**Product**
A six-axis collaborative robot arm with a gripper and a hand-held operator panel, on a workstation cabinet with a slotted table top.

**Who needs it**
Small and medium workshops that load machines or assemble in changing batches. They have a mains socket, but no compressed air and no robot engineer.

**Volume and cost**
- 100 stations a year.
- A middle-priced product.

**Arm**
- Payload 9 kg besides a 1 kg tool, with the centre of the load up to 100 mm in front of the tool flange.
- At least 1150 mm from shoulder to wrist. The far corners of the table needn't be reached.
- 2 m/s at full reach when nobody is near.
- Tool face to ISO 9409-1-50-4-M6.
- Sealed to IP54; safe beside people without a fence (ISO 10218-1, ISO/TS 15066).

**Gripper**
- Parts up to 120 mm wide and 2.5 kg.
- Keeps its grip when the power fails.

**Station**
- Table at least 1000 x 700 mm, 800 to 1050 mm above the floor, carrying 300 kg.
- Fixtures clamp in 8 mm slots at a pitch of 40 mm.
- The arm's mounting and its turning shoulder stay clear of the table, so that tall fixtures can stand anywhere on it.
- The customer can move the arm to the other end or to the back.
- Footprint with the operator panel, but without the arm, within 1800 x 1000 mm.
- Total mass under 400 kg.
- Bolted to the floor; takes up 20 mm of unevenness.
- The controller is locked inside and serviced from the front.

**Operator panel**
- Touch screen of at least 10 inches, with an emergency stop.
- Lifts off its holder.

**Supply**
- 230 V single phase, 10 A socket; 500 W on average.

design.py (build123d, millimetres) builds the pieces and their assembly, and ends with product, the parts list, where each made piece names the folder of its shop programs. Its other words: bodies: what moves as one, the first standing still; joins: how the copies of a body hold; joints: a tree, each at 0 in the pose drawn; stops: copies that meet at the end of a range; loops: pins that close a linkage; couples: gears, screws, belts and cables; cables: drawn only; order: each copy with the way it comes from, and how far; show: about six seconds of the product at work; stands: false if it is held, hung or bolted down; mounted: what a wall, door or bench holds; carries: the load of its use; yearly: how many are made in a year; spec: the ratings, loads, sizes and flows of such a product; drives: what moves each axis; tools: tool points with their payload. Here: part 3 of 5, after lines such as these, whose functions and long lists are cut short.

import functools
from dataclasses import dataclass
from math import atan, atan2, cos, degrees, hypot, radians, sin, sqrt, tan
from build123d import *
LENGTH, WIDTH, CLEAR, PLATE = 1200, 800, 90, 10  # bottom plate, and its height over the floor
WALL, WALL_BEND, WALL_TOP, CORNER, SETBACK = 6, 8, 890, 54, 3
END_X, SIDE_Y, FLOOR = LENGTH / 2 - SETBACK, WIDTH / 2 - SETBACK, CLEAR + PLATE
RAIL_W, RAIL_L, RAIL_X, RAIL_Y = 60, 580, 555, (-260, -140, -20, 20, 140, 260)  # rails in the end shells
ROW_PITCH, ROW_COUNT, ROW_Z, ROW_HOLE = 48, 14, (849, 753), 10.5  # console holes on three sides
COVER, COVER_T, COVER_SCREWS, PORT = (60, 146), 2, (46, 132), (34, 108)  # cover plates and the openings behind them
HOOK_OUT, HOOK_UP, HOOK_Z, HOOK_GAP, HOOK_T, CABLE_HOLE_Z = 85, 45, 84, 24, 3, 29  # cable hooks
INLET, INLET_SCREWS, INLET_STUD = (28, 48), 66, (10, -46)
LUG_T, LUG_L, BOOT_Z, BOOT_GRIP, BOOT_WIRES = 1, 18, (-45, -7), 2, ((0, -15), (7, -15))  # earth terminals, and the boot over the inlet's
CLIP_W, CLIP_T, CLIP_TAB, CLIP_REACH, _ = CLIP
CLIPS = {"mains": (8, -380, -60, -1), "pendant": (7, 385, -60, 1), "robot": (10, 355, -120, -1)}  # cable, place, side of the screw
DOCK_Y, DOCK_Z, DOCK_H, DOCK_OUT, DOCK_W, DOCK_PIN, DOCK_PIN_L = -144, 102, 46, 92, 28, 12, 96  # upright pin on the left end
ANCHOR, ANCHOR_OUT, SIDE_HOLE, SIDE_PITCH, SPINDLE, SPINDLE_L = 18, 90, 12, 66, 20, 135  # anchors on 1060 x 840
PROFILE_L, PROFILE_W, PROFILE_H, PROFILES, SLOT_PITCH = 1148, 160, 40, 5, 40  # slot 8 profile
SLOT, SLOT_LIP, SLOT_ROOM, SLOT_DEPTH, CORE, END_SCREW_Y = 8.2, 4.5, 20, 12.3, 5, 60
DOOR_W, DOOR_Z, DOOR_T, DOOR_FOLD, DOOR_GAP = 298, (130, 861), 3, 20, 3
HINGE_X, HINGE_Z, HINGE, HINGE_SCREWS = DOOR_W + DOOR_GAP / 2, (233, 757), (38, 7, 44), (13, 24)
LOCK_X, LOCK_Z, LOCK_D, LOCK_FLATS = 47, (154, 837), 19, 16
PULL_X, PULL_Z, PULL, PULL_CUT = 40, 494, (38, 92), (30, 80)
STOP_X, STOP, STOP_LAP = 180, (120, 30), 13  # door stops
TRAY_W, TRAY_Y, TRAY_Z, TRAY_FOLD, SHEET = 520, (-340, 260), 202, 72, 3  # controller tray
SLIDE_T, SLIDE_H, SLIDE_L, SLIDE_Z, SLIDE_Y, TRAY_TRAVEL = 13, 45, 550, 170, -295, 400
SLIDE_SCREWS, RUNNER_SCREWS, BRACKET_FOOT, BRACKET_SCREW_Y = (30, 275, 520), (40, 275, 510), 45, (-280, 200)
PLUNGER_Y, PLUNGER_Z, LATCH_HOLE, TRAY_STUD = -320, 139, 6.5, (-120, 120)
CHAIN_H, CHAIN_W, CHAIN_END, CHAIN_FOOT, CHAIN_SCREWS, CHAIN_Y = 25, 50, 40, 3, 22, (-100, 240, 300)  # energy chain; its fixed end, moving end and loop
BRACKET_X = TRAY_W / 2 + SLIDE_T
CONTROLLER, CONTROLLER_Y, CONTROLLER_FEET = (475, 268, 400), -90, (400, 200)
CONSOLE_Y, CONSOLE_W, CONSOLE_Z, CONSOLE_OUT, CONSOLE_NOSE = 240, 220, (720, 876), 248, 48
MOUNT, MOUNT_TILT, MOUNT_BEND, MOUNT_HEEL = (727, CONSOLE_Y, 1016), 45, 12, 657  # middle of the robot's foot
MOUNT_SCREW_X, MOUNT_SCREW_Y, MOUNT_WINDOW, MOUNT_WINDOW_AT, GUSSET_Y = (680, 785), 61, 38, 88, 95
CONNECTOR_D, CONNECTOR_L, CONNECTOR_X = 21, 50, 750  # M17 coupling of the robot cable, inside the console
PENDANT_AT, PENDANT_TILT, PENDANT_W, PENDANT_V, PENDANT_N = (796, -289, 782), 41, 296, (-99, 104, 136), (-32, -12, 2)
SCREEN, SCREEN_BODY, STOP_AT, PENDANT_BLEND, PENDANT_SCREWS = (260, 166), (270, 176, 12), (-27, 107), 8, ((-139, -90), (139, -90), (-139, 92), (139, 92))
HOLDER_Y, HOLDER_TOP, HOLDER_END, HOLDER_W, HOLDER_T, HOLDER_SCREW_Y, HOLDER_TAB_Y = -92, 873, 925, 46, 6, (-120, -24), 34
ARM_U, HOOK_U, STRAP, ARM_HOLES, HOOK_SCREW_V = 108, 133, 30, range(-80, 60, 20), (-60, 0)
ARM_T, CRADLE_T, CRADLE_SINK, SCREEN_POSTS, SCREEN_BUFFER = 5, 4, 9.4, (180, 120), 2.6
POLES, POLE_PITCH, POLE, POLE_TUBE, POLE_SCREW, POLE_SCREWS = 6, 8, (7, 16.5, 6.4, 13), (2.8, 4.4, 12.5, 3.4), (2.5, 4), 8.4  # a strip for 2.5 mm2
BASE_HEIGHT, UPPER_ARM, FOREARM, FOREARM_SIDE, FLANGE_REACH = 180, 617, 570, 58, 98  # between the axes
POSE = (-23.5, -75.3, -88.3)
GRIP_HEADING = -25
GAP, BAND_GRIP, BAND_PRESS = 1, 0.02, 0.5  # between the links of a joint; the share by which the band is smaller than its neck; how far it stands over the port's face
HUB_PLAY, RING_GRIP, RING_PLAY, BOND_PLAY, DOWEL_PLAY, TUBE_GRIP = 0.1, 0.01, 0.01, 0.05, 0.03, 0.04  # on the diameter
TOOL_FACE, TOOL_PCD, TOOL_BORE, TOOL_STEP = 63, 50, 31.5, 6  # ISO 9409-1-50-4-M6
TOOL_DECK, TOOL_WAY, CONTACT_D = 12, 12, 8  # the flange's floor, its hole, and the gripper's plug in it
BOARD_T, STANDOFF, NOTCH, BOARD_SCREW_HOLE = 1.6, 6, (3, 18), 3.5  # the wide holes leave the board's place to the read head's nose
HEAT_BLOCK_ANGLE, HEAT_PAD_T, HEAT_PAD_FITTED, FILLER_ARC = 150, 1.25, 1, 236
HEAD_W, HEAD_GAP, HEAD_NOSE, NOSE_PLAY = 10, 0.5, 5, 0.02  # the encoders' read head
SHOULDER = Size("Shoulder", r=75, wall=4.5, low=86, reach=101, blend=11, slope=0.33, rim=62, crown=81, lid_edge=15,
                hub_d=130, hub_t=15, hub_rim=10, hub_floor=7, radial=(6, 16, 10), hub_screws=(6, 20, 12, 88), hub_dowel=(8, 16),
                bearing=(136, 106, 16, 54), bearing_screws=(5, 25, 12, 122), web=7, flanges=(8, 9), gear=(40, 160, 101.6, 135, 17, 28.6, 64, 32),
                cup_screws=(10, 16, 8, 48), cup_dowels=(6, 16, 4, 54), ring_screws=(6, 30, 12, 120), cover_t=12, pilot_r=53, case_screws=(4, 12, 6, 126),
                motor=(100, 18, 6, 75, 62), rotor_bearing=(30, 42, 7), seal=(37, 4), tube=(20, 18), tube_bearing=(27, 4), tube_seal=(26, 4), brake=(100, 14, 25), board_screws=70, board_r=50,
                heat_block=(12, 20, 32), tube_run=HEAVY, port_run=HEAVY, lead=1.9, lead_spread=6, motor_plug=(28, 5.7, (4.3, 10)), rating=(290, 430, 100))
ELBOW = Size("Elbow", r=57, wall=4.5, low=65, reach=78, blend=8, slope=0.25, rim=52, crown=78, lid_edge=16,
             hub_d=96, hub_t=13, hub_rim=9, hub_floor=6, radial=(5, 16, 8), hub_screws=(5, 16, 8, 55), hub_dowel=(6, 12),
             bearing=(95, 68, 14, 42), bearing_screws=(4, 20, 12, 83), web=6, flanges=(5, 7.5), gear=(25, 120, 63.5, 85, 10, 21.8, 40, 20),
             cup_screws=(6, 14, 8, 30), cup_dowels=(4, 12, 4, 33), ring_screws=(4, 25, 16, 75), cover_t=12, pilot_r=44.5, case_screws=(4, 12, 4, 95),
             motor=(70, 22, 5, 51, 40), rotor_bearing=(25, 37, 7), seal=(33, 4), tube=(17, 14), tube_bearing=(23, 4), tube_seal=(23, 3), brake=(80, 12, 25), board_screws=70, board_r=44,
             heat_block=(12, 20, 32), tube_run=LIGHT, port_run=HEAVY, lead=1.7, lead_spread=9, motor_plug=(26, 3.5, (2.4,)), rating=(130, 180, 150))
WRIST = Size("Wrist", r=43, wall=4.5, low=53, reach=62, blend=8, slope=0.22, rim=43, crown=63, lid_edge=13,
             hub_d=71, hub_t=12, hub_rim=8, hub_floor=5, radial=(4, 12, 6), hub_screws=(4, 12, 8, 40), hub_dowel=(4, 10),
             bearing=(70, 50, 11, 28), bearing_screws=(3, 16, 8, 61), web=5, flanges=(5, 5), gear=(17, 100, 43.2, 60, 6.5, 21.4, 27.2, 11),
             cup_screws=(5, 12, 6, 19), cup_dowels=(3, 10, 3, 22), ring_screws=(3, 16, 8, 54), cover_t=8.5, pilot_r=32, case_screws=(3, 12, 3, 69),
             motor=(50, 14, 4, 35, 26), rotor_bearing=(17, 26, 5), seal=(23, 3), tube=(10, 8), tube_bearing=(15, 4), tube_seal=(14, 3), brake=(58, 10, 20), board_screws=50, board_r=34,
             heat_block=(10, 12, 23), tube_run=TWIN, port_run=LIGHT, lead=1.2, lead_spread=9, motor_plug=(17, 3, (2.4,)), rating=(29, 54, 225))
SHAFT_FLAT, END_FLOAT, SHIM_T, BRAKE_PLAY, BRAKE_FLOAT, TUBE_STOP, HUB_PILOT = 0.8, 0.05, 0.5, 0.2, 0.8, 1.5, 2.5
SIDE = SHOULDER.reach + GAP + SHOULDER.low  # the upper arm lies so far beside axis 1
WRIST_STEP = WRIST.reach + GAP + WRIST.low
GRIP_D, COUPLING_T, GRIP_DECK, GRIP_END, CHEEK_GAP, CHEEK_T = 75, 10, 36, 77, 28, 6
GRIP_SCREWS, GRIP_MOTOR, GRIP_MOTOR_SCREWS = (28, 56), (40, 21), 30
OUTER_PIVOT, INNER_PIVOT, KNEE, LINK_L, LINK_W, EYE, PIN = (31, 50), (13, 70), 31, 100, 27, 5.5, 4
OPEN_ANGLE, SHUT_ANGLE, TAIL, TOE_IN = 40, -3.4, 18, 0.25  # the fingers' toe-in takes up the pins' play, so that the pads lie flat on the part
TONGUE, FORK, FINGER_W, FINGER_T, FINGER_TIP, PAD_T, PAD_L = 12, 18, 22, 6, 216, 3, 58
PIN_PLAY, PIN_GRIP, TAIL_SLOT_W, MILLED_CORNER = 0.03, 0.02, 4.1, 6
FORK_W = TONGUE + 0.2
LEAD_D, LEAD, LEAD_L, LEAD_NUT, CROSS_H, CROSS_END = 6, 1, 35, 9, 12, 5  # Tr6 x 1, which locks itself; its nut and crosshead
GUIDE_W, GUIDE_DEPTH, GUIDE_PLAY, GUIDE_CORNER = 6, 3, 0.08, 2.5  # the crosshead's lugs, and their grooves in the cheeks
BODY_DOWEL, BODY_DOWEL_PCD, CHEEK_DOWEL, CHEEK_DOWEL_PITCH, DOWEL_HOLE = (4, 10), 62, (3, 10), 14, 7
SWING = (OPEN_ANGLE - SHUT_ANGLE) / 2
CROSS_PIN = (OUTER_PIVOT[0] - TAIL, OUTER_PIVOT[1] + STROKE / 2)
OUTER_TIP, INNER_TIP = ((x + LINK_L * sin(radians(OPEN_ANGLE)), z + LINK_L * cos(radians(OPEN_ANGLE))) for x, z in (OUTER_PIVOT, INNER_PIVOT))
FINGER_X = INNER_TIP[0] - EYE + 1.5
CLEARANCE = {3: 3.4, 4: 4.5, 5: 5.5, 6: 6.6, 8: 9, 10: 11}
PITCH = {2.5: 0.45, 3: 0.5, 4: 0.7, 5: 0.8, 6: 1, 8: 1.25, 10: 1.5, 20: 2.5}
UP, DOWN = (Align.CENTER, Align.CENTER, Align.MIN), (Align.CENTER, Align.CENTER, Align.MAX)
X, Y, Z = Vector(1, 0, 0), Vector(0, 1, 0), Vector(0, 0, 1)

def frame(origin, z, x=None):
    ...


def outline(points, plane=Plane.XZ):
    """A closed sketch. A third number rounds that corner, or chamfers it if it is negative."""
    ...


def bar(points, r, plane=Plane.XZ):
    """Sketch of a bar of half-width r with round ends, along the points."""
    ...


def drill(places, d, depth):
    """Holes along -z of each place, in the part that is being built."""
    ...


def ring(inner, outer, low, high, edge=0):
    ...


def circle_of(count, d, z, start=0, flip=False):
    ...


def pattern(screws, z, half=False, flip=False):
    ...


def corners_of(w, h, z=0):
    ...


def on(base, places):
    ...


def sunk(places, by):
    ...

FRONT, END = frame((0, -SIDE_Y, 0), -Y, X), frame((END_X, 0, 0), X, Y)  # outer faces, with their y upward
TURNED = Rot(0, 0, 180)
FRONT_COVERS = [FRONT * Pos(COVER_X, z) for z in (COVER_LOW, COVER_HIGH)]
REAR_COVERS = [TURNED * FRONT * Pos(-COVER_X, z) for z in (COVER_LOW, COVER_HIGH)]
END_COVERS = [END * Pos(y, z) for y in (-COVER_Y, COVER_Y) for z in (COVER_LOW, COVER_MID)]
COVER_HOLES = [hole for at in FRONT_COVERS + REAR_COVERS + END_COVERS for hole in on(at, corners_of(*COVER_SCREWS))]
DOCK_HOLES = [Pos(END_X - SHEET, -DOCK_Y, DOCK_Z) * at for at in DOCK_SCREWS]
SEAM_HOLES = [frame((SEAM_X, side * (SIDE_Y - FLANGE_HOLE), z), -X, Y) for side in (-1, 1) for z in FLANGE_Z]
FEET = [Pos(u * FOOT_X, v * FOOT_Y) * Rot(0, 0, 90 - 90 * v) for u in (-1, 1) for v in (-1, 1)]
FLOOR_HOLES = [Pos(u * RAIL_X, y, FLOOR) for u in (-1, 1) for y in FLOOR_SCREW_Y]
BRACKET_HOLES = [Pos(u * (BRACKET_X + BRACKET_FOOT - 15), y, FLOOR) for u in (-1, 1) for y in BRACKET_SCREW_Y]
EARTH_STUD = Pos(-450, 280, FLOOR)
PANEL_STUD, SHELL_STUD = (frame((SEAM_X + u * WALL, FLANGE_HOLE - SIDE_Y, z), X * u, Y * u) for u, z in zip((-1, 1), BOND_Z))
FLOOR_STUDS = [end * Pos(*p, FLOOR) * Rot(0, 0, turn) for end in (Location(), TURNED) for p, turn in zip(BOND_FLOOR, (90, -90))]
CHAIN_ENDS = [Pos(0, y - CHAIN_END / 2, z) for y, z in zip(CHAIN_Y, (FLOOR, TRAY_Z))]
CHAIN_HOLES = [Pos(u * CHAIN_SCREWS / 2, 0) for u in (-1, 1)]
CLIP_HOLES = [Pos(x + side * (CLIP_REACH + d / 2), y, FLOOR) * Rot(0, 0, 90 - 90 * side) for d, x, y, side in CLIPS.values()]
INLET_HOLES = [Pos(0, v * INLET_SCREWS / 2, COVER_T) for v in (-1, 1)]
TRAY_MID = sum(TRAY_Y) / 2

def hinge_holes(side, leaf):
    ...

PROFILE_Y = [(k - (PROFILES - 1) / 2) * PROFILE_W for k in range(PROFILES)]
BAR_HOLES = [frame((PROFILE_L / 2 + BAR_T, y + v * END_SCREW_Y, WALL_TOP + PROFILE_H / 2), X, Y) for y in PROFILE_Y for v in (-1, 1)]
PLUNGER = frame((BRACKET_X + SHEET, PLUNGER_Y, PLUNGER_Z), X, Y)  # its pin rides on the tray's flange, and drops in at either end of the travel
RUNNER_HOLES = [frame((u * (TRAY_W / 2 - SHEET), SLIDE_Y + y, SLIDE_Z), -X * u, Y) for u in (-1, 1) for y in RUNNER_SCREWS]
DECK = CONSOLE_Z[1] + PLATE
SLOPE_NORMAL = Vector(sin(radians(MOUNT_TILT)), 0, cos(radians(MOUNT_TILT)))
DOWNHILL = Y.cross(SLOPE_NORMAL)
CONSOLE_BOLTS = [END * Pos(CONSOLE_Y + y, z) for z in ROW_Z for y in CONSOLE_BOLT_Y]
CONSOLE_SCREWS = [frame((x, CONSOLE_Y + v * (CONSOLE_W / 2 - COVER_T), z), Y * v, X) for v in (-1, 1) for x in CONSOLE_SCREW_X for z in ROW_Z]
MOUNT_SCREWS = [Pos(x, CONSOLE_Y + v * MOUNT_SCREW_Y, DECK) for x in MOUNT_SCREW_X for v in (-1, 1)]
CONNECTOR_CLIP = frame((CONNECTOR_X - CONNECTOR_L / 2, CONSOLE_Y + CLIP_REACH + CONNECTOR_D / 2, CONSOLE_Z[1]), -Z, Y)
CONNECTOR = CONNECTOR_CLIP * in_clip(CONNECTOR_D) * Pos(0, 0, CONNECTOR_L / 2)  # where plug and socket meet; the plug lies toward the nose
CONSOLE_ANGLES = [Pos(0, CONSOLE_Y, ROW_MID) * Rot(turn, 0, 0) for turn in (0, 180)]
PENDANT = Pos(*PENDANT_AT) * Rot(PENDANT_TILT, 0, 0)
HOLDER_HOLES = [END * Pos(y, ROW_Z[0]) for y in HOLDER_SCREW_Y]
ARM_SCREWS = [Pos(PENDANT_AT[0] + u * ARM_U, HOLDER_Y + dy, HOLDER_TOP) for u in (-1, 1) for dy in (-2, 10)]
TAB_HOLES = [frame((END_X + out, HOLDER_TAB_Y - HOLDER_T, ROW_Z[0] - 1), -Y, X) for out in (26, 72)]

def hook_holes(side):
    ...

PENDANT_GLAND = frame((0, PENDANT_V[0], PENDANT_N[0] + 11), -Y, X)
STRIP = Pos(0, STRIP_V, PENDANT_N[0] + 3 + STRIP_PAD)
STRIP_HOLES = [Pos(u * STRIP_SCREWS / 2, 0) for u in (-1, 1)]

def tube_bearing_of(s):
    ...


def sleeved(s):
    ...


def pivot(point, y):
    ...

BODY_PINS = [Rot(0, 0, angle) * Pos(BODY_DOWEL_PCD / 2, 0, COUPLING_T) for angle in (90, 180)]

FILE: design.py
CHEEK_PINS = corners_of(CHEEK_DOWEL_PITCH, CHEEK_GAP + CHEEK_T, GRIP_DECK)


def make_coupling():
    with BuildPart() as plate:
        revolve(outline([(6, -4), (TOOL_BORE / 2 - 0.015, -4, -0.5), (TOOL_BORE / 2 - 0.015, 0), (GRIP_D / 2, 0, -0.5), (GRIP_D / 2, COUPLING_T), (6, COUPLING_T)]), Axis.Z)
        drill(circle_of(4, TOOL_PCD, COUPLING_T, 45), CLEARANCE[6], COUPLING_T)
        drill(circle_of(4, TOOL_PCD, COUPLING_T, 45), 10.5, 6.3)
        drill(circle_of(1, TOOL_PCD, COUPLING_T), 6.1, COUPLING_T)
        drill(corners_of(*GRIP_SCREWS, COUPLING_T), 4, COUPLING_T)
        drill(BODY_PINS, BODY_DOWEL[0] - PIN_GRIP, COUPLING_T)
    return plate.part


CHEEK = [(-OUTER_PIVOT[0], GRIP_DECK), (OUTER_PIVOT[0], GRIP_DECK), (OUTER_PIVOT[0] + 7, OUTER_PIVOT[1] - 6, 4), (OUTER_PIVOT[0] + 7, OUTER_PIVOT[1] + 5, 6), (INNER_PIVOT[0] + 5, GRIP_END, 6)]
GRIP_PIVOTS = [(u * x, z) for u in (1, -1) for x, z in (OUTER_PIVOT, INNER_PIVOT)]


def make_gripper_body():
    with BuildPart() as body:
        revolve(outline([(5, GRIP_DECK), (GRIP_D / 2, GRIP_DECK, -1), (GRIP_D / 2, COUPLING_T), (GRIP_MOTOR[0] / 2 + 0.1, COUPLING_T, -0.5), (GRIP_MOTOR[0] / 2 + 0.1, COUPLING_T + GRIP_MOTOR[1] + 0.5), (5, COUPLING_T + GRIP_MOTOR[1] + 0.5)]), Axis.Z)
        drill(corners_of(*GRIP_SCREWS, GRIP_DECK), CLEARANCE[4], GRIP_DECK)
        drill(corners_of(*GRIP_SCREWS, GRIP_DECK), 7.5, 8)
        drill(circle_of(2, GRIP_MOTOR_SCREWS, GRIP_DECK), CLEARANCE[3], 5)
        drill(circle_of(2, GRIP_MOTOR_SCREWS, GRIP_DECK), 6.2, 1.8)
        drill(CHEEK_SCREWS, CLEARANCE[3], GRIP_DECK - COUPLING_T)
        drill(CHEEK_SCREWS, 6, GRIP_DECK - COUPLING_T - 6)
        drill([at * Rot(180, 0, 0) for at in BODY_PINS], BODY_DOWEL[0] + DOWEL_PLAY, DOWEL_HOLE)
        drill(CHEEK_PINS, CHEEK_DOWEL[0] - PIN_GRIP, 5)
    return body.part


CHEEK_SCREWS = [at * Rot(180, 0, 0) for at in corners_of(2 * 22, CHEEK_GAP + CHEEK_T, COUPLING_T)]
CHEEK_FEET = [frame((at.position.X, 0, GRIP_DECK), -Z) for at in CHEEK_SCREWS[::2]]
CHEEK_PIN_HOLES = [frame((at.position.X, 0, GRIP_DECK), -Z) for at in CHEEK_PINS[::2]]


def make_cheek(grooved=True):
    with BuildPart() as cheek:
        extrude(outline(CHEEK + [(-p[0], *p[1:]) for p in CHEEK[:1:-1]]), amount=CHEEK_T / 2, both=True)
        drill([pivot(p, CHEEK_T / 2) for p in GRIP_PIVOTS], PIN - PIN_GRIP, CHEEK_T)
        drill(CHEEK_FEET, 3, 7.5)
        drill(CHEEK_FEET, 2.5, 9.75)
        drill(CHEEK_PIN_HOLES, CHEEK_DOWEL[0] + DOWEL_PLAY, DOWEL_HOLE)
        if grooved:
            with Locations((0, -CHEEK_T / 2, GRIP_DECK)):  # groove for the crosshead
                Box(GUIDE_W + GUIDE_PLAY, 2 * GUIDE_DEPTH, GRIP_END - GRIP_DECK, align=UP, mode=Mode.SUBTRACT)
    return cheek.part


def fork(a, b, depth):
    """Opens the end a of a link, whose bar runs toward b."""
    with Locations(frame((a[0], 0, a[1]), (b[0] - a[0], 0, b[1] - a[1]), Y) * Pos(0, 0, depth)):
        Box(FORK_W, 2 * EYE + 3, depth + EYE + 3, align=DOWN, mode=Mode.SUBTRACT)


LINK_ROOT, LINK_TIP = (0, 0), (0, LINK_L)
KNEE_AT = (KNEE * cos(radians(OPEN_ANGLE)), KNEE * sin(radians(OPEN_ANGLE)))
TAIL_SLOT = [(-d * cos(radians(OPEN_ANGLE - SWING)), -d * sin(radians(OPEN_ANGLE - SWING))) for d in (TAIL - 0.5, TAIL / cos(radians(SWING)) + 0.5)]
OUTER_FORKS, INNER_FORKS = [(LINK_TIP, KNEE_AT, 10), (TAIL_SLOT[1], LINK_ROOT, 11)], [(LINK_TIP, LINK_ROOT, FORK)]
FINGER_ROOT, PAD_Z = FINGER_TIP - PAD_L - 2, FINGER_TIP - PAD_L / 2


def hollow_corners(sketch):
    """Where two edges of a sketch meet in a notch."""
    edges = sketch.face().outer_wire().order_edges()
    turns = [(a @ 1, (a % 1).cross(b % 0).Z) for a, b in zip(edges, edges[1:] + edges[:1])]
    return [v for v in sketch.vertices() for p, turn in turns if turn * sketch.face().normal_at().Z < -0.01 and (p - Vector(v)).length < 0.001]


def outer_link_outline():
    with BuildSketch() as shape:
        add(bar([TAIL_SLOT[1], LINK_ROOT, KNEE_AT, LINK_TIP], EYE, Plane.XY))
        fillet(hollow_corners(shape), MILLED_CORNER)
    return Plane.XZ * shape.sketch


def inner_link_outline():
    return bar([LINK_ROOT, LINK_TIP], EYE)


def make_link(shape, forks):
    with BuildPart() as link:
        extrude(shape, amount=LINK_W / 2, both=True)
        drill([pivot(LINK_ROOT, LINK_W / 2)], PIN + PIN_PLAY, LINK_W)
        drill([pivot(LINK_TIP, LINK_W / 2)], PIN - PIN_GRIP, LINK_W)
        for end in forks:
            fork(*end)
    return link.part


def make_outer_link():
    with BuildPart() as link:
        add(make_link(outer_link_outline(), OUTER_FORKS))
        extrude(bar(TAIL_SLOT, TAIL_SLOT_W / 2), amount=LINK_W / 2, both=True, mode=Mode.SUBTRACT)
    return link.part


def make_inner_link():
    return make_link(inner_link_outline(), INNER_FORKS)


def finger_outline():
    with BuildSketch() as shape:
        add(bar([INNER_TIP, OUTER_TIP], EYE - 0.5, Plane.XY))
        with Locations(Pos(FINGER_X, PAD_Z) * Rot(0, 0, TOE_IN) * Pos(0, PAD_L / 2)):
            Rectangle(FINGER_T, FINGER_TIP - INNER_TIP[1], align=(Align.MIN, Align.MAX))
        fillet(hollow_corners(shape), MILLED_CORNER)
    return Plane.XZ * shape.sketch


def make_finger():
    with BuildPart() as finger:
        extrude(finger_outline(), amount=FINGER_W / 2, both=True)
        with Locations(*((FINGER_X, v * (FINGER_W + TONGUE) / 4, FINGER_ROOT) for v in (-1, 1))):
            Box(LINK_L, (FINGER_W - TONGUE) / 2, LINK_L, align=DOWN, mode=Mode.SUBTRACT)
        drill([pivot(p, TONGUE / 2) for p in (INNER_TIP, OUTER_TIP)], PIN + PIN_PLAY, TONGUE)
    return finger.part


def make_finger_pad():
    with BuildPart() as pad:
        with BuildSketch():
            RectangleRounded(FINGER_W, PAD_L, 1)
        extrude(amount=PAD_T)
    return pad.part


def crosshead_outline(corner=GUIDE_CORNER):
    """An arm to each outer link along x, and a lug into each cheek along z."""
    arm, lug = CROSS_PIN[0] + CROSS_END, CHEEK_GAP / 2 + GUIDE_DEPTH - 0.1
    quarter = [(arm, TONGUE / 2), (GUIDE_W / 2, TONGUE / 2, corner), (GUIDE_W / 2, lug)]
    half = quarter + [(-p[0], *p[1:]) for p in quarter[::-1]]
    return outline(half + [(-p[0], -p[1], *p[2:]) for p in half])


CROSS_HOLES = [Pos(u * CROSS_PIN[0], 0, TONGUE / 2) for u in (-1, 1)]


def make_crosshead():
    """Its lugs take the moment when one finger meets the part first, so that the screw only pulls."""
    with BuildPart() as head:
        extrude(crosshead_outline(), amount=CROSS_H / 2, both=True)
        drill([pivot((0, 0), CROSS_H / 2)], LEAD_NUT, CROSS_H)
        drill(CROSS_HOLES, PIN - PIN_GRIP, TONGUE)
    return head.part


def make_grip_motor():
    """The plug on its back reaches through the coupling into the tool flange."""
    (d, length), nose = GRIP_MOTOR, GRIP_MOTOR[1] + COUPLING_T + TOOL_DECK - 1.2
    with BuildPart() as motor:
        revolve(outline([(0, -nose), (CONTACT_D / 2, -nose, -0.6), (CONTACT_D / 2, -length), (d / 2, -length, -0.5), (d / 2, 0, -0.5), (4.55, 0), (4.55, -8), (0, -8)]), Axis.Z)
        drill(circle_of(2, GRIP_MOTOR_SCREWS, 0), 3, 6)
    return motor.part


def make_lead_screw_nut():
    """Its flange takes the pull of the grip."""
    with BuildPart() as nut:
        revolve(ring(LEAD_D / 2 + 0.05, LEAD_NUT / 2 + PIN_GRIP, -CROSS_H / 2, CROSS_H / 2), Axis.Z)
        revolve(ring(LEAD_D / 2 + 0.05, TONGUE / 2, CROSS_H / 2, CROSS_H / 2 + 2), Axis.Z)
    return nut.part


def make_lead_screw():
    """In one piece with the gear motor's output shaft."""
    with BuildPart() as screw:
        revolve(outline([(0, -8), (4.5, -8), (4.5, 2), (LEAD_D / 2, 2), (LEAD_D / 2, LEAD_L, -0.6), (0, LEAD_L)]), Axis.Z)
    return screw.part


# ---------------------------------------------------------------- where the copies stand
PIECES, PLACES, BODIES, JOINS, JOINTS, STOPS, COUPLES, DRIVES, CABLES, ORDER = {}, {}, {"frame": []}, [], [], [], [], [], [], []
STEEL, ALU, CAST, NYLON = "mild steel S235", "aluminium 6061-T6", "aluminium A356", "PA12"
STANDARDS = {"Cap": "ISO4762", "Button": "ISO7380", "Countersunk": "ISO10642"}
GREY, BLACK, WHITE = "#d6d6d4 paint", "black paint", "#e4e4e6 paint"


def made(name, material, finish, folder=None, **more):
    PIECES[name] = {"folder": folder or name.lower().replace(" ", "_"), "material": material, "finish": finish, **more}


def bought(name, what, finish=None, material=None, grams=None, threads=(), **more):
    PIECES[name] = {k: v for k, v in {"bought": what, "finish": finish, "material": material, "grams": grams, "threads": list(threads), **more}.items() if v}


def thread(places, d, length, male=False, pitch=None):
    return [{"male": male, "d": d, "pitch": pitch or PITCH[d], "from": point(at), "to": point(at, 0, 0, -length)} for at in places]


def point(at, x=0, y=0, z=0):
    return [round(v, 4) for v in (at * Pos(x, y, z)).position]


def way(at, x=0, y=0, z=1):
    return [round(v, 8) for v in ((at * Pos(x, y, z)).position - at.position).normalized()]


def put(name, places, body="frame"):
    """Notes where copies of a piece stand and what they move with; gives their names."""
    known = PLACES.setdefault(name, [])
    places = places if isinstance(places, list) else [places]
    names = [f"{name}-{len(known) + k + 1}" for k in range(len(places))]
    known += places
    BODIES.setdefault(body, []).extend(names)
    return names


def step(names, come=None, travel=60):
    return {"put": names, "from": list(come), "travel": travel} if come is not None else {"put": names}


def moved(names, *path):
    return {"put": names, "path": [[round(v, 4) for v in move] for move in path]}


def from_inside(steps, inward):
    """The steps' copies come down from above, and then along their own way."""
    return [moved(s["put"], Vector(s["from"]) * s["travel"], *([inward] if inward else []), Z * WALL_TOP) for s in steps]


def fit(name, places, body="frame", side=1, travel=40):
    """Puts copies in, each along its own z; gives the steps, one for each direction."""
    places = places if isinstance(places, list) else [places]
    steps = {}
    for copy, at in zip(put(name, places, body), places):
        come = way(at, z=side)
        steps.setdefault(tuple(round(v, 3) for v in come), step([], come, travel))["put"].append(copy)
    return list(steps.values())


def dowels(name, size, places, body, owner, side=1, hard=False):
    """Parallel pins, pressed into their owner."""
    if hard:
        bought(name, f"hardened dowel pin {size[0]} m6 x {size[1]}, steel, ISO 8734", "ground steel", "hardened steel, 60 HRC", round(size[0] ** 2 * size[1] / 162, 1))
    else:
        bought(name, f"ISO2338 {size[0]}x{size[1]}")
    steps = fit(name, places, body, side, size[1] + 2)
    JOINS.extend([owner, copy, "press"] for each in steps for copy in each["put"])
    return steps


def screws(kind, d, length, places, body="frame", more=2, earth=False, grade=""):
    """All come with a patch of thread lock, but those that carry an earth wire, which have a serrated washer."""
    size = f"M{d}x{length} {grade}".strip()
    name = f"{kind} screw {size}" + ("" if earth else ", thread lock")
    bought(name, f"{STANDARDS[kind]} {size}", "stainless steel" if kind == "Button" else None)
    return fit(name, places, body, travel=length + more)


def washers(d, places, body="frame"):
    bought(f"Washer M{d}", f"ISO7089 M{d}")
    return fit(f"Washer M{d}", places, body, travel=15)


def nuts(places):
    return washers(8, places) + fit("Nut M8", sunk(places, -1.6), travel=15)


def earth_lug(d, at, body="frame"):
    bought(f"Earth lock washer M{d}", f"serrated lock washer DIN 6798 A for M{d}", "zinc steel", "spring steel", 0.3)
    bought(f"Earth lug M{d}", f"ring terminal M{d} for the earth wire, 2.5 mm2", "#c8c8c0 tin", "copper", 1.2)
    return fit(f"Earth lock washer M{d}", at, body, travel=10) + fit(f"Earth lug M{d}", at * Pos(0, 0, LUG_T), body, travel=10)


def earthing(kind, d, length, at, body="frame"):
    return earth_lug(d, at, body) + screws(kind, d, length, sunk([at], -2 * LUG_T), body, earth=True)


def group(name, steps, come=None, travel=60):
    return [{"group": name, "steps": steps}, step(["@" + name], come, travel)]


def last(name):
    return f"{name}-{len(PLACES[name])}"


def join(a, others, how):
    JOINS.extend([a, b, how] for b in others)


def joint(name, kind, parent, body, at, axis, span=None, **more):
    JOINTS.append({"name": name, "type": kind, "on": parent, "moves": body, "at": point(at), "axis": list(axis), **({"range": list(span)} if span else {}), **more})


def cable(d, points, finish="black rubber"):
    CABLES.append({"d": d, "finish": finish, "through": [[body, [round(v, 3) for v in p], [round(v, 6) for v in heading]] for body, p, heading in points]})


def copies(name, piece):
    return [at * piece for at in PLACES[name]]


HERE, OVER = Location(), Rot(180, 0, 0)
BOTH_ENDS = [HERE, TURNED]

# cabinet
for name in ("End shell", "Wall rail", "Front frame", "Rear wall", "Left door", "Right door", "Door stop", "Cover plate", "Inlet plate", "Hook plate", "Dock bracket", "Slide bracket",
             "Console cover", "Holder rail", "Holder arm", "Left holder hook", "Right holder hook"):
    made(name, STEEL, GREY)
for name in ("Bottom plate", "End bar", "Console angle", "Console top", "Angle bracket", "Gusset"):
    made(name, STEEL, BLACK)
made("Foot plate", STEEL, "zinc steel", threads=thread([Pos(0, 0, PLATE)], SPINDLE, PLATE))
made("Tray", STEEL, GREY)
made("Backing strip", STEEL, "zinc steel")
made("Dock pin", STEEL, GREY)
made("Top profile", "aluminium 6063-T6", "aluminium")
bought("Foot spindle, thread lock", f"ROD M20x{SPINDLE_L}")
bought("Foot nut", "ISO4035 M20")
for d in (3, 4, 8):
    bought(f"Nut M{d}", f"ISO4032 M{d}")
bought("Slot nut", "T-slot nut for profile, slot 8, M8, steel", "zinc steel", "steel", 11, thread([Pos(0, 0, 6.5)], 8, 6.5))

ORDER += [step(put("Bottom plate", HERE))]
for k, at in enumerate(FEET):
    foot = [step(put("Foot plate", at)), *fit("Foot spindle, thread lock", at * Pos(0, 0, SPINDLE_L + 0.5)), *fit("Foot nut", at * Pos(0, 0, CLEAR - 10))]
    ORDER += group(f"foot {k + 1}", foot, -Z) + fit("Foot nut", at * Pos(0, 0, FLOOR))
for k, at in enumerate(BOTH_ENDS):
    shell, rails = put("End shell", at), put("Wall rail", [at * Pos(0, 0, z) for z in (FLOOR, WALL_TOP - PLATE)])
    join(shell[0], rails, "weld")
    ORDER += group(f"end {k + 1}", [step(shell), step(rails, way(at, -1, 0, 0), 40)], Z)
for u, holes in ((-1, FLOOR_HOLES[:4]), (1, FLOOR_HOLES[4:])):
    ORDER += from_inside(screws("Cap", 8, 20, sunk(holes, -PLATE)), X * -u * 100)
for at in [EARTH_STUD, *FLOOR_STUDS]:
    ORDER += earthing("Button", 6, 12, at)
for name in ("fixed", "moving"):
    bought(f"Energy chain, {name} end", f"energy chain {CHAIN_H} x {CHAIN_W}, bend radius 50, 560 long: its {name} end bracket, with strain relief comb", "black plastic", "PA6-GF30", 25)
ORDER += fit("Energy chain, fixed end", CHAIN_ENDS[0]) + screws("Button", 4, 12, on(CHAIN_ENDS[0], sunk(CHAIN_HOLES, -CHAIN_FOOT)))
for (d, *_), at in zip(CLIPS.values(), CLIP_HOLES):
    bought(f"Cable clip {d}", f"rubber-lined P-clip DIN 3016, for cable {d}, screw M6", "zinc steel", "steel", 6)
    ORDER += fit(f"Cable clip {d}", at)
ORDER += screws("Button", 6, 12, sunk(CLIP_HOLES, -CLIP_TAB))
ORDER += [step(put("Rear wall", TURNED), Y, 80)]
front, strips = put("Front frame", HERE), put("Door stop", [FRONT * Pos(u * STOP_X, z + v * (STOP[1] / 2 - STOP_LAP), -WALL - SHEET) for u in (-1, 1) for z, v in zip(DOOR_Z, (-1, 1))])
join(front[0], strips, "weld")
bought("Door buffer", "FOOT 10x3")
buffers = put("Door buffer", [FRONT * Pos(u * STOP_X, z - v * (STOP_LAP - 6), -WALL) * OVER for u in (-1, 1) for z, v in zip(DOOR_Z, (-1, 1))])
JOINS += [[strip, buffer, "glue"] for strip, buffer in zip(strips, buffers)]
ORDER += group("front", [step(front), step(strips, Y, 20)], -Y, 80) + [step(buffers, -Y, 20)]
ORDER += screws("Button", 6, 12, [end * at for end in BOTH_ENDS for at in sunk(SEAM_HOLES, -WALL)])
WALL_STUDS = [end * at for end in BOTH_ENDS for at in (PANEL_STUD, SHELL_STUD)]
for at in WALL_STUDS:
    ORDER += earthing("Button", 6, 12, at)

# tray
SLIDE = f"ball-bearing drawer slide {SLIDE_H} x {SLIDE_L}, travel {TRAY_TRAVEL}, 60 kg"
bought("Slide rail", SLIDE, "zinc steel", "steel", 480, thread([frame((0, y, 0), X, Y) for y in SLIDE_SCREWS], 4, 4))
bought("Slide runner", SLIDE, "zinc steel", "steel", 380, thread([frame((-SLIDE_T, y, 0), -X, Y) for y in RUNNER_SCREWS], 4, 6))
LATCH = "index plunger M12x1.5, pin 6, travel 6"
bought("Plunger body", LATCH, "blackened steel", "steel", 22, thread([HERE], 12, 14, True, 1.5))
bought("Plunger pin", LATCH, "black plastic", "steel", 12)

bought("Plunger nut", "thin nut M12x1.5", "zinc steel", "steel", 8, thread([Pos(0, 0, 6)], 12, 6, pitch=1.5))
bought("Controller", "robot controller 230 V, 500 W mean and 1400 W peak, 48 V supply limited to 25 A, computer, safety board with contactor and two stop lines, braking resistor, fan", "#a9abae paint", "steel", 12000, thread([at * OVER for at in corners_of(*CONTROLLER_FEET)], 6, 12))
TRAY_EARTH = Pos(*TRAY_STUD, TRAY_Z)
drawer = [step(put("Tray", HERE, "tray")), *screws("Button", 4, 10, TRAY_EARTH * Pos(0, 0, -SHEET) * OVER, "tray", earth=True), *earth_lug(4, TRAY_EARTH, "tray"), *fit("Nut M4", TRAY_EARTH * Pos(0, 0, 2 * LUG_T), "tray"),
          *fit("Energy chain, moving end", CHAIN_ENDS[1], "tray"), *screws("Button", 4, 12, on(CHAIN_ENDS[1], sunk(CHAIN_HOLES, -CHAIN_FOOT)), "tray"),
          *fit("Nut M4", [CHAIN_ENDS[1] * at * OVER for at in sunk(CHAIN_HOLES, SHEET)], "tray"),
          *fit("Controller", Pos(0, CONTROLLER_Y, TRAY_Z), "tray"), *screws("Button", 6, 12, [Pos(0, CONTROLLER_Y) * at * OVER for at in corners_of(*CONTROLLER_FEET, TRAY_Z - SHEET)], "tray")]
for u in (1, -1):
    at = Pos(u * BRACKET_X, SLIDE_Y, SLIDE_Z) * Rot(0, 90 - 90 * u, 0)
    drawer += [step(put("Slide rail", at) + put("Slide runner", at, "tray"), X * u, 20)]
    side = put("Slide bracket", Pos(0, TRAY_MID) * Rot(0, 0, 90 - 90 * u))
    if u > 0:
        drawer += group("latch", [step(side), step(put("Plunger body", PLUNGER) + put("Plunger pin", PLUNGER, "tray pin"), X, 25), *fit("Plunger nut", PLUNGER * Pos(0, 0, -SHEET - 6), side=-1, travel=20)], X, 25)
    else:
        drawer += [step(side, -X, 20)]
    drawer += screws("Button", 4, 6, [frame((u * (BRACKET_X + SHEET), SLIDE_Y + y, SLIDE_Z), X * u, Y) for y in SLIDE_SCREWS])
drawer += screws("Button", 4, 8, RUNNER_HOLES, "tray")
ORDER += group("drawer", drawer, Z, 800) + screws("Button", 6, 12, sunk(BRACKET_HOLES, -SHEET))
joint("tray pin", "slide", "frame", "tray pin", PLUNGER, X, (0, 6), holds_by=["Plunger body-1", "Plunger pin-1"])
joint("tray", "slide", "frame", "tray", Pos(0, TRAY_MID, SLIDE_Z), -Y, (0, TRAY_TRAVEL),
      after={"tray pin": 6, "left top lock": 90, "left low lock": 90, "right top lock": 90, "right low lock": 90, "left door": 180, "right door": 180})
STOPS += [{"joint": "tray", "at": at, "between": ["Slide runner-1", "Slide rail-1"]} for at in (0, TRAY_TRAVEL)]
STOPS += [{"joint": "tray pin", "at": at, "between": ["Plunger pin-1", "Plunger body-1"]} for at in (0, 6)]

# console
console = put("Console top", HERE) + put("Console angle", CONSOLE_ANGLES)
join(console[0], console[1:], "weld")
ORDER += group("console", [step(console[:1]), step(console[1:], -Z)], X)
ORDER += from_inside(fit("Backing strip", [END * Pos(CONSOLE_Y, z, -WALL - PLATE) for z in ROW_Z], side=-1, travel=100), None) + screws("Cap", 10, 25, sunk(CONSOLE_BOLTS, -WALL))
COUPLING = "M17 hybrid power connector, 2 + PE + 4 contacts, 48 V 26 A, keyed, IP67"
bought("Robot cable socket", f"{COUPLING}: coupler socket", "nickel", "zinc", 55, thread([HERE], 17, 8, True, 1))
bought("Base cable plug", f"{COUPLING}: plug", "nickel", "zinc", 60, thread([HERE], 17, 8, pitch=1))
bought("Connector clip", f"rubber-lined P-clip DIN 3016, for {CONNECTOR_D}, screw M6", "zinc steel", "steel", 12)
ORDER += group("coupler", [step(put("Robot cable socket", CONNECTOR)), step(put("Connector clip", CONNECTOR_CLIP), -X, 30)], -Z) + screws("Button", 6, 10, sunk([CONNECTOR_CLIP], -CLIP_TAB))
join("Connector clip-1", ["Robot cable socket-1"], "clamp")
ORDER += [step(put("Console cover", HERE), X, 260), *screws("Button", 5, 8, sunk(CONSOLE_SCREWS, -COVER_T))]

# pendant holder and pendant
made("Pendant front", NYLON, WHITE)
made("Pendant back", NYLON, WHITE)
bought("Touch screen", "touch panel computer 12.1 inch, 24 V 12 W", "#d8dadf plastic", "glass", 900)
bought("Emergency stop", "emergency stop button 22 mm, two NC contacts, 24 V 2 A", "white plastic", "PA6", 35, thread([HERE], 22, 10, True, 1))
bought("Stop button nut", "panel nut M22x1", "black plastic", "PA6", 2, thread([Pos(0, 0, 4)], 22, 4, pitch=1))
bought("Pendant gland", "cable gland M12x1.5 for cable 7", "black plastic", "PA6", 4, thread([HERE], 12, 8, True, 1.5))
bought("Gland nut", "lock nut M12x1.5", "black plastic", "PA6", 1, thread([Pos(0, 0, 4)], 12, 4, pitch=1.5))
bought("Pendant screw", "TAPPING 2.9x13")
ORDER += [step(put("Holder rail", HERE), X), *screws("Button", 8, 25, sunk(HOLDER_HOLES, -HOLDER_T)), *nuts([at * Pos(0, 0, -WALL) * OVER for at in HOLDER_HOLES]), *screws("Button", 5, 8, TAB_HOLES)]
ORDER += [step(put("Holder arm", [Pos(u * ARM_U, 0) for u in (-1, 1)]), Z), *screws("Button", 5, 10, sunk(ARM_SCREWS, -ARM_T))]
hooks = put("Left holder hook", PENDANT) + put("Right holder hook", PENDANT)
ORDER += [step(hooks, way(PENDANT)), *screws("Countersunk", 4, 8, on(PENDANT, sunk(hook_holes(-1) + hook_holes(1), CRADLE_SINK / 2 - 1.12 * 4)))]
pendant_front = [step(put("Pendant front", PENDANT)), *fit("Touch screen", PENDANT, side=-1), *fit("Emergency stop", PENDANT * Pos(*STOP_AT, PENDANT_N[2])), *fit("Stop button nut", PENDANT * Pos(*STOP_AT, -5), side=-1)]
bought("Screen buffer", "FOOT 10x3")
pads = put("Screen buffer", [PENDANT * at * OVER for at in corners_of(*SCREEN_POSTS, PENDANT_N[1] - SCREEN_BUFFER)])
join("Pendant back-1", pads, "glue")
TERMINAL_STRIP = f"screw terminal strip with {POLES} brass ways at a pitch of {POLE_PITCH}, for wire to 2.5 mm2, 24 A"
bought("Terminal strip housing", TERMINAL_STRIP, "white plastic", "PA6", 5.3)
bought("Terminal strip poles", TERMINAL_STRIP, "brass", "brass", 8.1)
bought("Strip insert", "INSERT M2.5x4")
strip = fit("Strip insert", on(PENDANT * STRIP, STRIP_HOLES), travel=10)
join("Pendant back-1", strip[0]["put"], "press")
strip += [step(put("Terminal strip housing", PENDANT * STRIP) + put("Terminal strip poles", PENDANT * STRIP), way(PENDANT)), *screws("Button", 2.5, 10, on(PENDANT * STRIP, sunk(STRIP_HOLES, -POLE[2])))]
pendant = [step(put("Pendant back", PENDANT)), step(pads, way(PENDANT)), *strip, *fit("Pendant gland", PENDANT * PENDANT_GLAND), *fit("Gland nut", PENDANT * PENDANT_GLAND * Pos(0, 0, -7), side=-1, travel=10),
           *group("pendant front", pendant_front, way(PENDANT)), *fit("Pendant screw", [PENDANT * Pos(*p, PENDANT_N[1] - 4) * OVER for p in PENDANT_SCREWS])]
ORDER += [{"group": "pendant", "steps": pendant}, {"put": ["@pendant"], "path": [[30 * v for v in way(PENDANT, 0, 1, 0)], [80 * v for v in way(PENDANT)]]}]
join("Pendant back-1", hooks, "rests")

# covers
bought("Grommet", "rubber grommet 14, for cable 10, sheet 3", "black rubber", "rubber", 1)
bought("Mains inlet", "IEC inlet C14 with switch and fuse, 250 V 10 A", "black plastic", "PA6", 35)
HOOKS, INLET_AT = [END_COVERS[2] * Rot(0, 0, 180), END_COVERS[3]], TURNED * END_COVERS[0]
ORDER += fit("Cover plate", [end * at for end in BOTH_ENDS for at in FRONT_COVERS + REAR_COVERS] + END_COVERS[:2] + on(TURNED, END_COVERS[1:]))
ORDER += fit("Hook plate", HOOKS) + fit("Grommet", on(HOOKS[0], [Pos(0, CABLE_HOLE_Z)]) + on(HOOKS[1], [Pos(0, CABLE_HOLE_Z)]))
JOINS += [[f"Hook plate-{k}", f"Grommet-{k}", "snap"] for k in (1, 2)]
INLET_EARTH = INLET_AT * Pos(*INLET_STUD) * OVER * Rot(0, 0, -90)
bought("Inlet boot", "insulating boot for the terminals of an IEC inlet", "black rubber", "rubber", 9)
inlet = [step(put("Inlet plate", INLET_AT)), *fit("Mains inlet", INLET_AT * Pos(0, 0, COVER_T)), *screws("Button", 3, 8, on(INLET_AT, sunk(INLET_HOLES, -3))),
         *fit("Nut M3", [INLET_AT * at * OVER for at in sunk(INLET_HOLES, COVER_T)]), *screws("Button", 4, 8, INLET_AT * Pos(*INLET_STUD, COVER_T), earth=True), *earth_lug(4, INLET_EARTH),
         *fit("Nut M4", INLET_EARTH * Pos(0, 0, 2 * LUG_T)), *fit("Inlet boot", INLET_AT, side=-1)]
join("Mains inlet-1", ["Inlet boot-1"], "press")  # stretched on
ORDER += group("inlet", inlet, -X)
ORDER += screws("Button", 5, 8, sunk(COVER_HOLES[:-8] + on(TURNED, COVER_HOLES), -COVER_T) + sunk(COVER_HOLES[-8:], -HOOK_T))
DOCK = TURNED * Pos(END_X, -DOCK_Y, DOCK_Z)
dock = put("Dock bracket", DOCK) + put("Dock pin", DOCK * Pos(DOCK_OUT - DOCK_W / 2, 0, -22))
join(dock[0], dock[1:], "weld")
ORDER += group("dock", [step(dock[:1]), step(dock[1:], Z, 80)], -X) + screws("Button", 5, 8, on(TURNED, sunk(DOCK_HOLES, -SHEET)))


# doors
def behind_hinges(side, leaf):
    return [at * Pos(0, 0, -WALL if leaf > 0 else -DOOR_T) * Rot(0, 180, 0) for at in hinge_holes(side, leaf)]


for name, fixed in (("Hinge frame leaf", 1), ("Hinge door leaf", -1)):
    bought(name, "surface hinge 38 x 44, 180 degrees, rear fixing M5", GREY, "zinc", 45, thread([frame((fixed * HINGE_SCREWS[0], HINGE[1], v * HINGE_SCREWS[1] / 2), Y, X) for v in (-1, 1)], 5, 6))
LOCKS = {"top": ("Key", "cam lock 19 x 16, cranked cam 38, keyed alike", "chrome"), "low": ("Slot", "quarter-turn cam lock 19 x 16, cranked cam 38, slot drive", "black plastic")}
for kind, what, finish in LOCKS.values():
    bought(f"{kind} lock body", what, finish, "zinc", 35, thread([HERE], LOCK_D, 16, True, 1))
    bought(f"{kind} lock cam", what, "zinc steel", "steel", 20)
bought("Lock nut", "panel nut M19x1", "zinc steel", "steel", 3, thread([Pos(0, 0, 3)], LOCK_D, 3, pitch=1))
bought("Door pull", "recessed pull 38 x 92, snap-in", "black plastic", "PA6", 14)
for word, u in (("left", -1), ("right", 1)):
    body, pins = f"{word} door", [Pos(u * HINGE_X, -SIDE_Y - HINGE[1], z) * Rot(0, 90 - 90 * u, 0) for z in HINGE_Z]
    door = [step(put(f"{word.title()} door", HERE, body)), *fit("Door pull", FRONT * Pos(u * PULL_X, PULL_Z), body)]
    join(last(f"{word.title()} door"), [last("Door pull")], "snap")
    for level, z, v in zip(("low", "top"), LOCK_Z, (-1, 1)):
        at, kind, lock = FRONT * Pos(u * LOCK_X, z) * Rot(0, 0, 90 - 90 * v), LOCKS[level][0], f"{word} {level} lock"
        door += fit(f"{kind} lock body", at, body) + fit("Lock nut", at * Pos(0, 0, -DOOR_T - 3), body, -1) + fit(f"{kind} lock cam", at, lock, -1, 18)
        joint(lock, "hinge", body, lock, at, Y * (u * v), (0, 90), holds_by=[last(f"{kind} lock body"), last(f"{kind} lock cam")])
    for at in pins:
        door += [step(put("Hinge frame leaf", at) + put("Hinge door leaf", at, body), -Y, 20)]
    door += screws("Button", 5, 8, behind_hinges(u, -1)[1:], body) + earthing("Button", 5, 10, behind_hinges(u, -1)[0], body)
    cams = [s for s in door if "cam" in s["put"][0]]
    ORDER += group(body, [s for s in door if s not in cams], -Y) + from_inside(cams, None)
    strap, *plain = behind_hinges(u, 1)
    ORDER += from_inside(earthing("Cap", 5, 12, strap) + washers(5, plain) + screws("Cap", 5, 12, sunk(plain, -1), more=20), None)
    joint(body, "hinge", "frame", body, pins[0], Z * u, (0, 180), holds_by="hand", after={f"{word} top lock": 90, f"{word} low lock": 90})
    STOPS += [{"joint": body, "at": 0, "between": [last(f"{word.title()} door"), buffers[1 + u]]}, {"joint": body, "at": 180, "between": [last("Hinge door leaf"), last("Hinge frame leaf")]}]

# top: its screws and nuts hang loose in the rails, the profiles slide on, and they are tightened through the doors
for u in (1, -1):
    ORDER += from_inside(screws("Cap", 8, 20, [frame((u * RAIL_X, y, WALL_TOP - PLATE), -Z) for y in RAIL_Y]), X * -u * 60)
    ORDER += fit("Slot nut", [Pos(u * RAIL_X, y, WALL_TOP + SLOT_LIP) for y in RAIL_Y])
profiles = put("Top profile", [Pos(0, y, WALL_TOP + PROFILE_H / 2) for y in PROFILE_Y])
ORDER += [step([name], -X, LENGTH) for name in profiles]
for at in BOTH_ENDS:
    ORDER += [step(put("End bar", at), Z), *screws("Button", 6, 16, on(at, BAR_HOLES))]
bracket, gussets = put("Angle bracket", HERE), put("Gusset", [frame((MOUNT_HEEL, CONSOLE_Y + v * GUSSET_Y + PLATE / 2, DECK + PLATE), -Y, X) for v in (-1, 1)])
join(bracket[0], gussets, "weld")
ORDER += group("bracket", [step(bracket), step(gussets, -X, 150)], Z)
for pair in (MOUNT_SCREWS[2:], MOUNT_SCREWS[:2]):
    ORDER += from_inside(screws("Cap", 10, 20, sunk(pair, -PLATE)), X * (LENGTH / 2 + PLATE - pair[0].position.X))

# the arm's skeleton
ACROSS = Vector(Y).rotate(Axis((0, 0, 0), SLOPE_NORMAL), -POSE[0])  # axes 2, 3 and 4
UPPER, FORE = (SLOPE_NORMAL.rotate(Axis((0, 0, 0), ACROSS), sum(POSE[1:k])) for k in (2, 3))
LEVEL = Z.cross(ACROSS).normalized()  # axis 5
SHOULDER_AT = Vector(MOUNT) + SLOPE_NORMAL * BASE_HEIGHT
ELBOW_AT = SHOULDER_AT + UPPER * UPPER_ARM
WRIST_AT = ELBOW_AT + FORE * FOREARM + ACROSS * FOREARM_SIDE
FINGERS = Vector(cos(radians(GRIP_HEADING)), sin(radians(GRIP_HEADING)), 0)
# name, size, crossing with the port's axis, toward the lid, toward the port, x of the output, link of the housing, link of the output, range
# There are no stops: the controller keeps the ranges, and keeps the arm off itself and off the station.
AXES = [("base", SHOULDER, SHOULDER_AT, SLOPE_NORMAL, ACROSS, DOWNHILL, "shoulder link", "frame", (-360 - POSE[0], 360 - POSE[0])),
        ("shoulder", SHOULDER, SHOULDER_AT + ACROSS * SIDE, ACROSS, UPPER, SLOPE_NORMAL, "upper arm", "shoulder link", (-360 - POSE[1], 360 - POSE[1])),
        ("elbow", ELBOW, ELBOW_AT + ACROSS * SIDE, ACROSS, -UPPER, FORE, "upper arm", "forearm", (-165 - POSE[2], 165 - POSE[2])),
        ("wrist 1", WRIST, WRIST_AT, -ACROSS, -FORE, -LEVEL, "forearm", "wrist 1 link", (-360, 360)),
        ("wrist 2", WRIST, WRIST_AT + ACROSS * WRIST_STEP, -LEVEL, -ACROSS, Z, "wrist 1 link", "wrist 2 link", (-360, 360)),
        ("wrist 3", WRIST, WRIST_AT + (ACROSS + LEVEL) * WRIST_STEP, Z, -LEVEL, FINGERS, "wrist 2 link", "hand", (-360, 360))]
HOUSINGS = [frame(at - rear * s.low, rear, port) for _, s, at, rear, port, *_ in AXES]
OUTPUTS = [frame(at - rear * s.low, rear, x) for _, s, at, rear, _, x, *_ in AXES]

# Bought parts of each size: motor, gear, brake, and grams of bearing rings, sensor, gear, motor and brake.
# The gears pass 0.65 (160 to 1) and 0.7 of the motors' torque. Each brake holds its loaded joint with half as much to spare, and slips at the joint's peak.
CATALOGUE = {SHOULDER: ("48 V 19 A, 2.9 N m, peak 4.2 N m at 27 A, 2700 rpm", "451 N m mean, 647 peak", "2.5 N m, 24 V 6 W", (630, 930, 830, 820, 200, 650, 580, 215, 520, 60)),
             ELBOW: ("48 V 12 A, 1.55 N m, peak 2.2 N m at 17 A, 3000 rpm", "high torque type, 140 N m mean, 217 peak", "1.5 N m, 24 V 6 W", (310, 330, 350, 185, 65, 170, 320, 135, 330, 40)),
             WRIST: ("48 V 4.4 A, 0.42 N m, peak 0.8 N m at 8.4 A, 3800 rpm", "39 N m mean, 54 peak", "0.5 N m, 24 V 4 W", (135, 140, 160, 66, 36, 48, 112, 49, 130, 15))}
BALL_BEARINGS = {(30, 42, 7): (6806, 24), (25, 37, 7): (6805, None), (17, 26, 5): (6803, None), (20, 27, 4): (6704, 6), (17, 23, 4): (6703, 4), (10, 15, 4): (6700, 2)}  # number, and grams
for s, (motor, gear, brake, grams) in CATALOGUE.items():
    n, grams = s.name, iter(grams)
    made(f"{n} housing", CAST, WHITE)
    made(f"{n} lid", NYLON, WHITE)
    made(f"{n} gasket", "foam", "#dededf rubber")
    bought(f"{n} band", f"flat silicone ring, free bore {round(2 * s.neck * (1 - BAND_GRIP))}, 2 thick, {s.band_w + BAND_PRESS:g} wide", "#e4e4e6 rubber", "silicone", round(s.neck * s.band_w / 70))
    made(f"{n} wear ring", "PTFE", "#d0d0d2 plastic")
    for name in ("hub", "gear cover", "stator case", "encoder carrier"):
        made(f"{n} {name}", ALU, "aluminium")
    made(f"{n} heat block", ALU, "aluminium", "wrist_heat_block" if s is WRIST else "large_heat_block")
    made(f"{n} rotor shaft", "steel C45", "bright steel")
    made(f"{n} cable tube", "stainless steel 420", "stainless steel")
    made(f"{n} drive board", "FR4", "green")
    what = f"bolted crossed roller bearing {s.tube[0] + 1} x {s.bearing[0]} x {s.bearing[2]}, sealed, rings drilled, reamed and slotted to order"
    bought(f"{n} roller bearing outer ring", what, "bright steel", "bearing steel", next(grams))
    bought(f"{n} roller bearing inner ring", what, "bright steel", "bearing steel", next(grams),
           thread(pattern(s.hub_screws, 0, half=True, flip=True), s.hub_screws[0], s.bearing[2]) + thread(pattern(s.cup_screws, s.bearing[2]), s.cup_screws[0], s.bearing[2] - 3))
    bought(f"{n} torque sensor", f"flange torque sensor {s.rating[1]} N m, overload {2 * s.rating[1]} N m, two separate temperature-compensated strain gauge bridges 3.3 V", "grey steel", "stainless steel 17-4PH", next(grams),
           thread(pattern(s.bearing_screws, s.z_web, flip=True), s.bearing_screws[0], s.flanges[0]) + thread(pattern(s.ring_screws, s.z_ring, half=True), s.ring_screws[0], s.flanges[1]))
    for name, finish in (("circular spline", "grey steel"), ("flexspline", "bright steel"), ("wave generator", "blackened steel")):
        bought(f"{n} {name}", f"strain wave reducer, cup component set {s.gear[0]}, {s.gear[1]} to 1, {gear}, dowel holes in the cup, hollow wave generator with a D bore and a seal collar", finish, "alloy steel", next(grams))
    what = f"frameless torque motor {s.motor[0]} x {s.motor[1]}, bore {s.motor[4]}, {motor}, with winding thermistor"
    bought(f"{n} stator", what, "copper", "laminated silicon steel", next(grams))
    bought(f"{n} rotor", what, "nickel", "steel ring with neodymium magnets", next(grams))
    what = f"spring-applied brake {brake}, floating disc with D bore {s.journal}, {s.brake[0]} x {s.brake[1]}, a register of {2 * s.register_r:g} on each side"
    bought(f"{n} brake body", what, "blackened steel", "steel", next(grams))
    bought(f"{n} brake disc", what, "grey steel", "steel", next(grams))
    for kind, size in (("ball bearing", s.rotor_bearing), ("tube bearing", tube_bearing_of(s))):
        number, weight = BALL_BEARINGS[size]
        for name in ("inner", "outer"):
            if weight:
                bought(f"{n} {kind} {name} ring", f"deep groove ball bearing {number} ZZ, {size[0]} x {size[1]} x {size[2]}, greased for life", "bright steel", "bearing steel", weight / 2)
            else:
                bought(f"{n} {kind} {name} ring", f"BEARING {number}")
    bore, od, _ = s.rotor_bearing
    bought(f"{n} shim", f"shim ring for a bearing of {od}, {SHIM_T} thick, chosen for {END_FLOAT} of end float", "bright steel", "spring steel", od / 37)
    bought(f"{n} lip seal", f"radial shaft seal {bore} x {s.seal[0]} x {s.seal[1]}, NBR", "black rubber", "rubber NBR", 2)
    bought(f"{n} tube seal", f"radial shaft seal {s.tube[0]} x {s.tube_seal[0]} x {s.tube_seal[1]}, NBR", "black rubber", "rubber NBR", s.tube[0] / 16)
    bought(f"{n} lead sleeve", f"silicone insulating sleeve {s.sleeve:g}", "#c8603c rubber", "silicone", 0.1)
    bought(f"{n} gap filler", "thermal gap filler, two-part silicone paste, 3 W/m K, 40 Shore 00", "#d98aa0 rubber", "silicone", round(s.r * s.cover_t / 70))
    bought(f"{n} heat pad", f"thermal pad {s.heat_block[0]} x {s.heat_block[1]} x {HEAT_PAD_T}, insulating, 3 W/m K, self-adhesive", "#8fb0d8 rubber", "silicone", 0.5)
    bought(f"{n} motor encoder ring", f"magnetic encoder ring {s.journal + 16}, bore {s.journal - 2} H7, 16384 steps", "black plastic", "steel", 8)
    bought(f"{n} output encoder ring", f"magnetic encoder ring {2 * s.ring_r:g} on a hub for {s.tube[0]}, absolute 18 bit", "black plastic", "steel", s.ring_r / 2.5)
    bought(f"{n} encoder read head", f"two-channel magnetic encoder read head, locating nose {HEAD_NOSE}: motor ring, output ring and a battery-free turn counter on one 3.3 V and SPI, a second sensor of the output ring on another", "#1c3f8f plastic", "FR4", 1)
    bought(f"{n} board grommet", f"slit rubber grommet {s.board_hole}, for cable {s.tube_run.bundle}, sheet {BOARD_T}", "black rubber", "rubber", 0.4)
    bought(f"{n} harness sleeve", f"grip sleeve, heat-shrunk on the harness of {s.tube_run.bundle}", "black rubber", "silicone", 0.1)
    bought(f"{n} harness clip", f"nylon P-clip that opens, for cable {sleeved(s):g}, screw M3", "white plastic", "PA6", 0.3, flexible=True)
bought("Standoff", f"male-female hexagon standoff M3 x {STANDOFF} + 6", "brass", "brass", 1.2, thread([HERE], 3, 6, True) + thread([Pos(0, 0, STANDOFF)], 3, 5))


LIDS = []  # they go on last, when each run of the harness is plugged into the next board
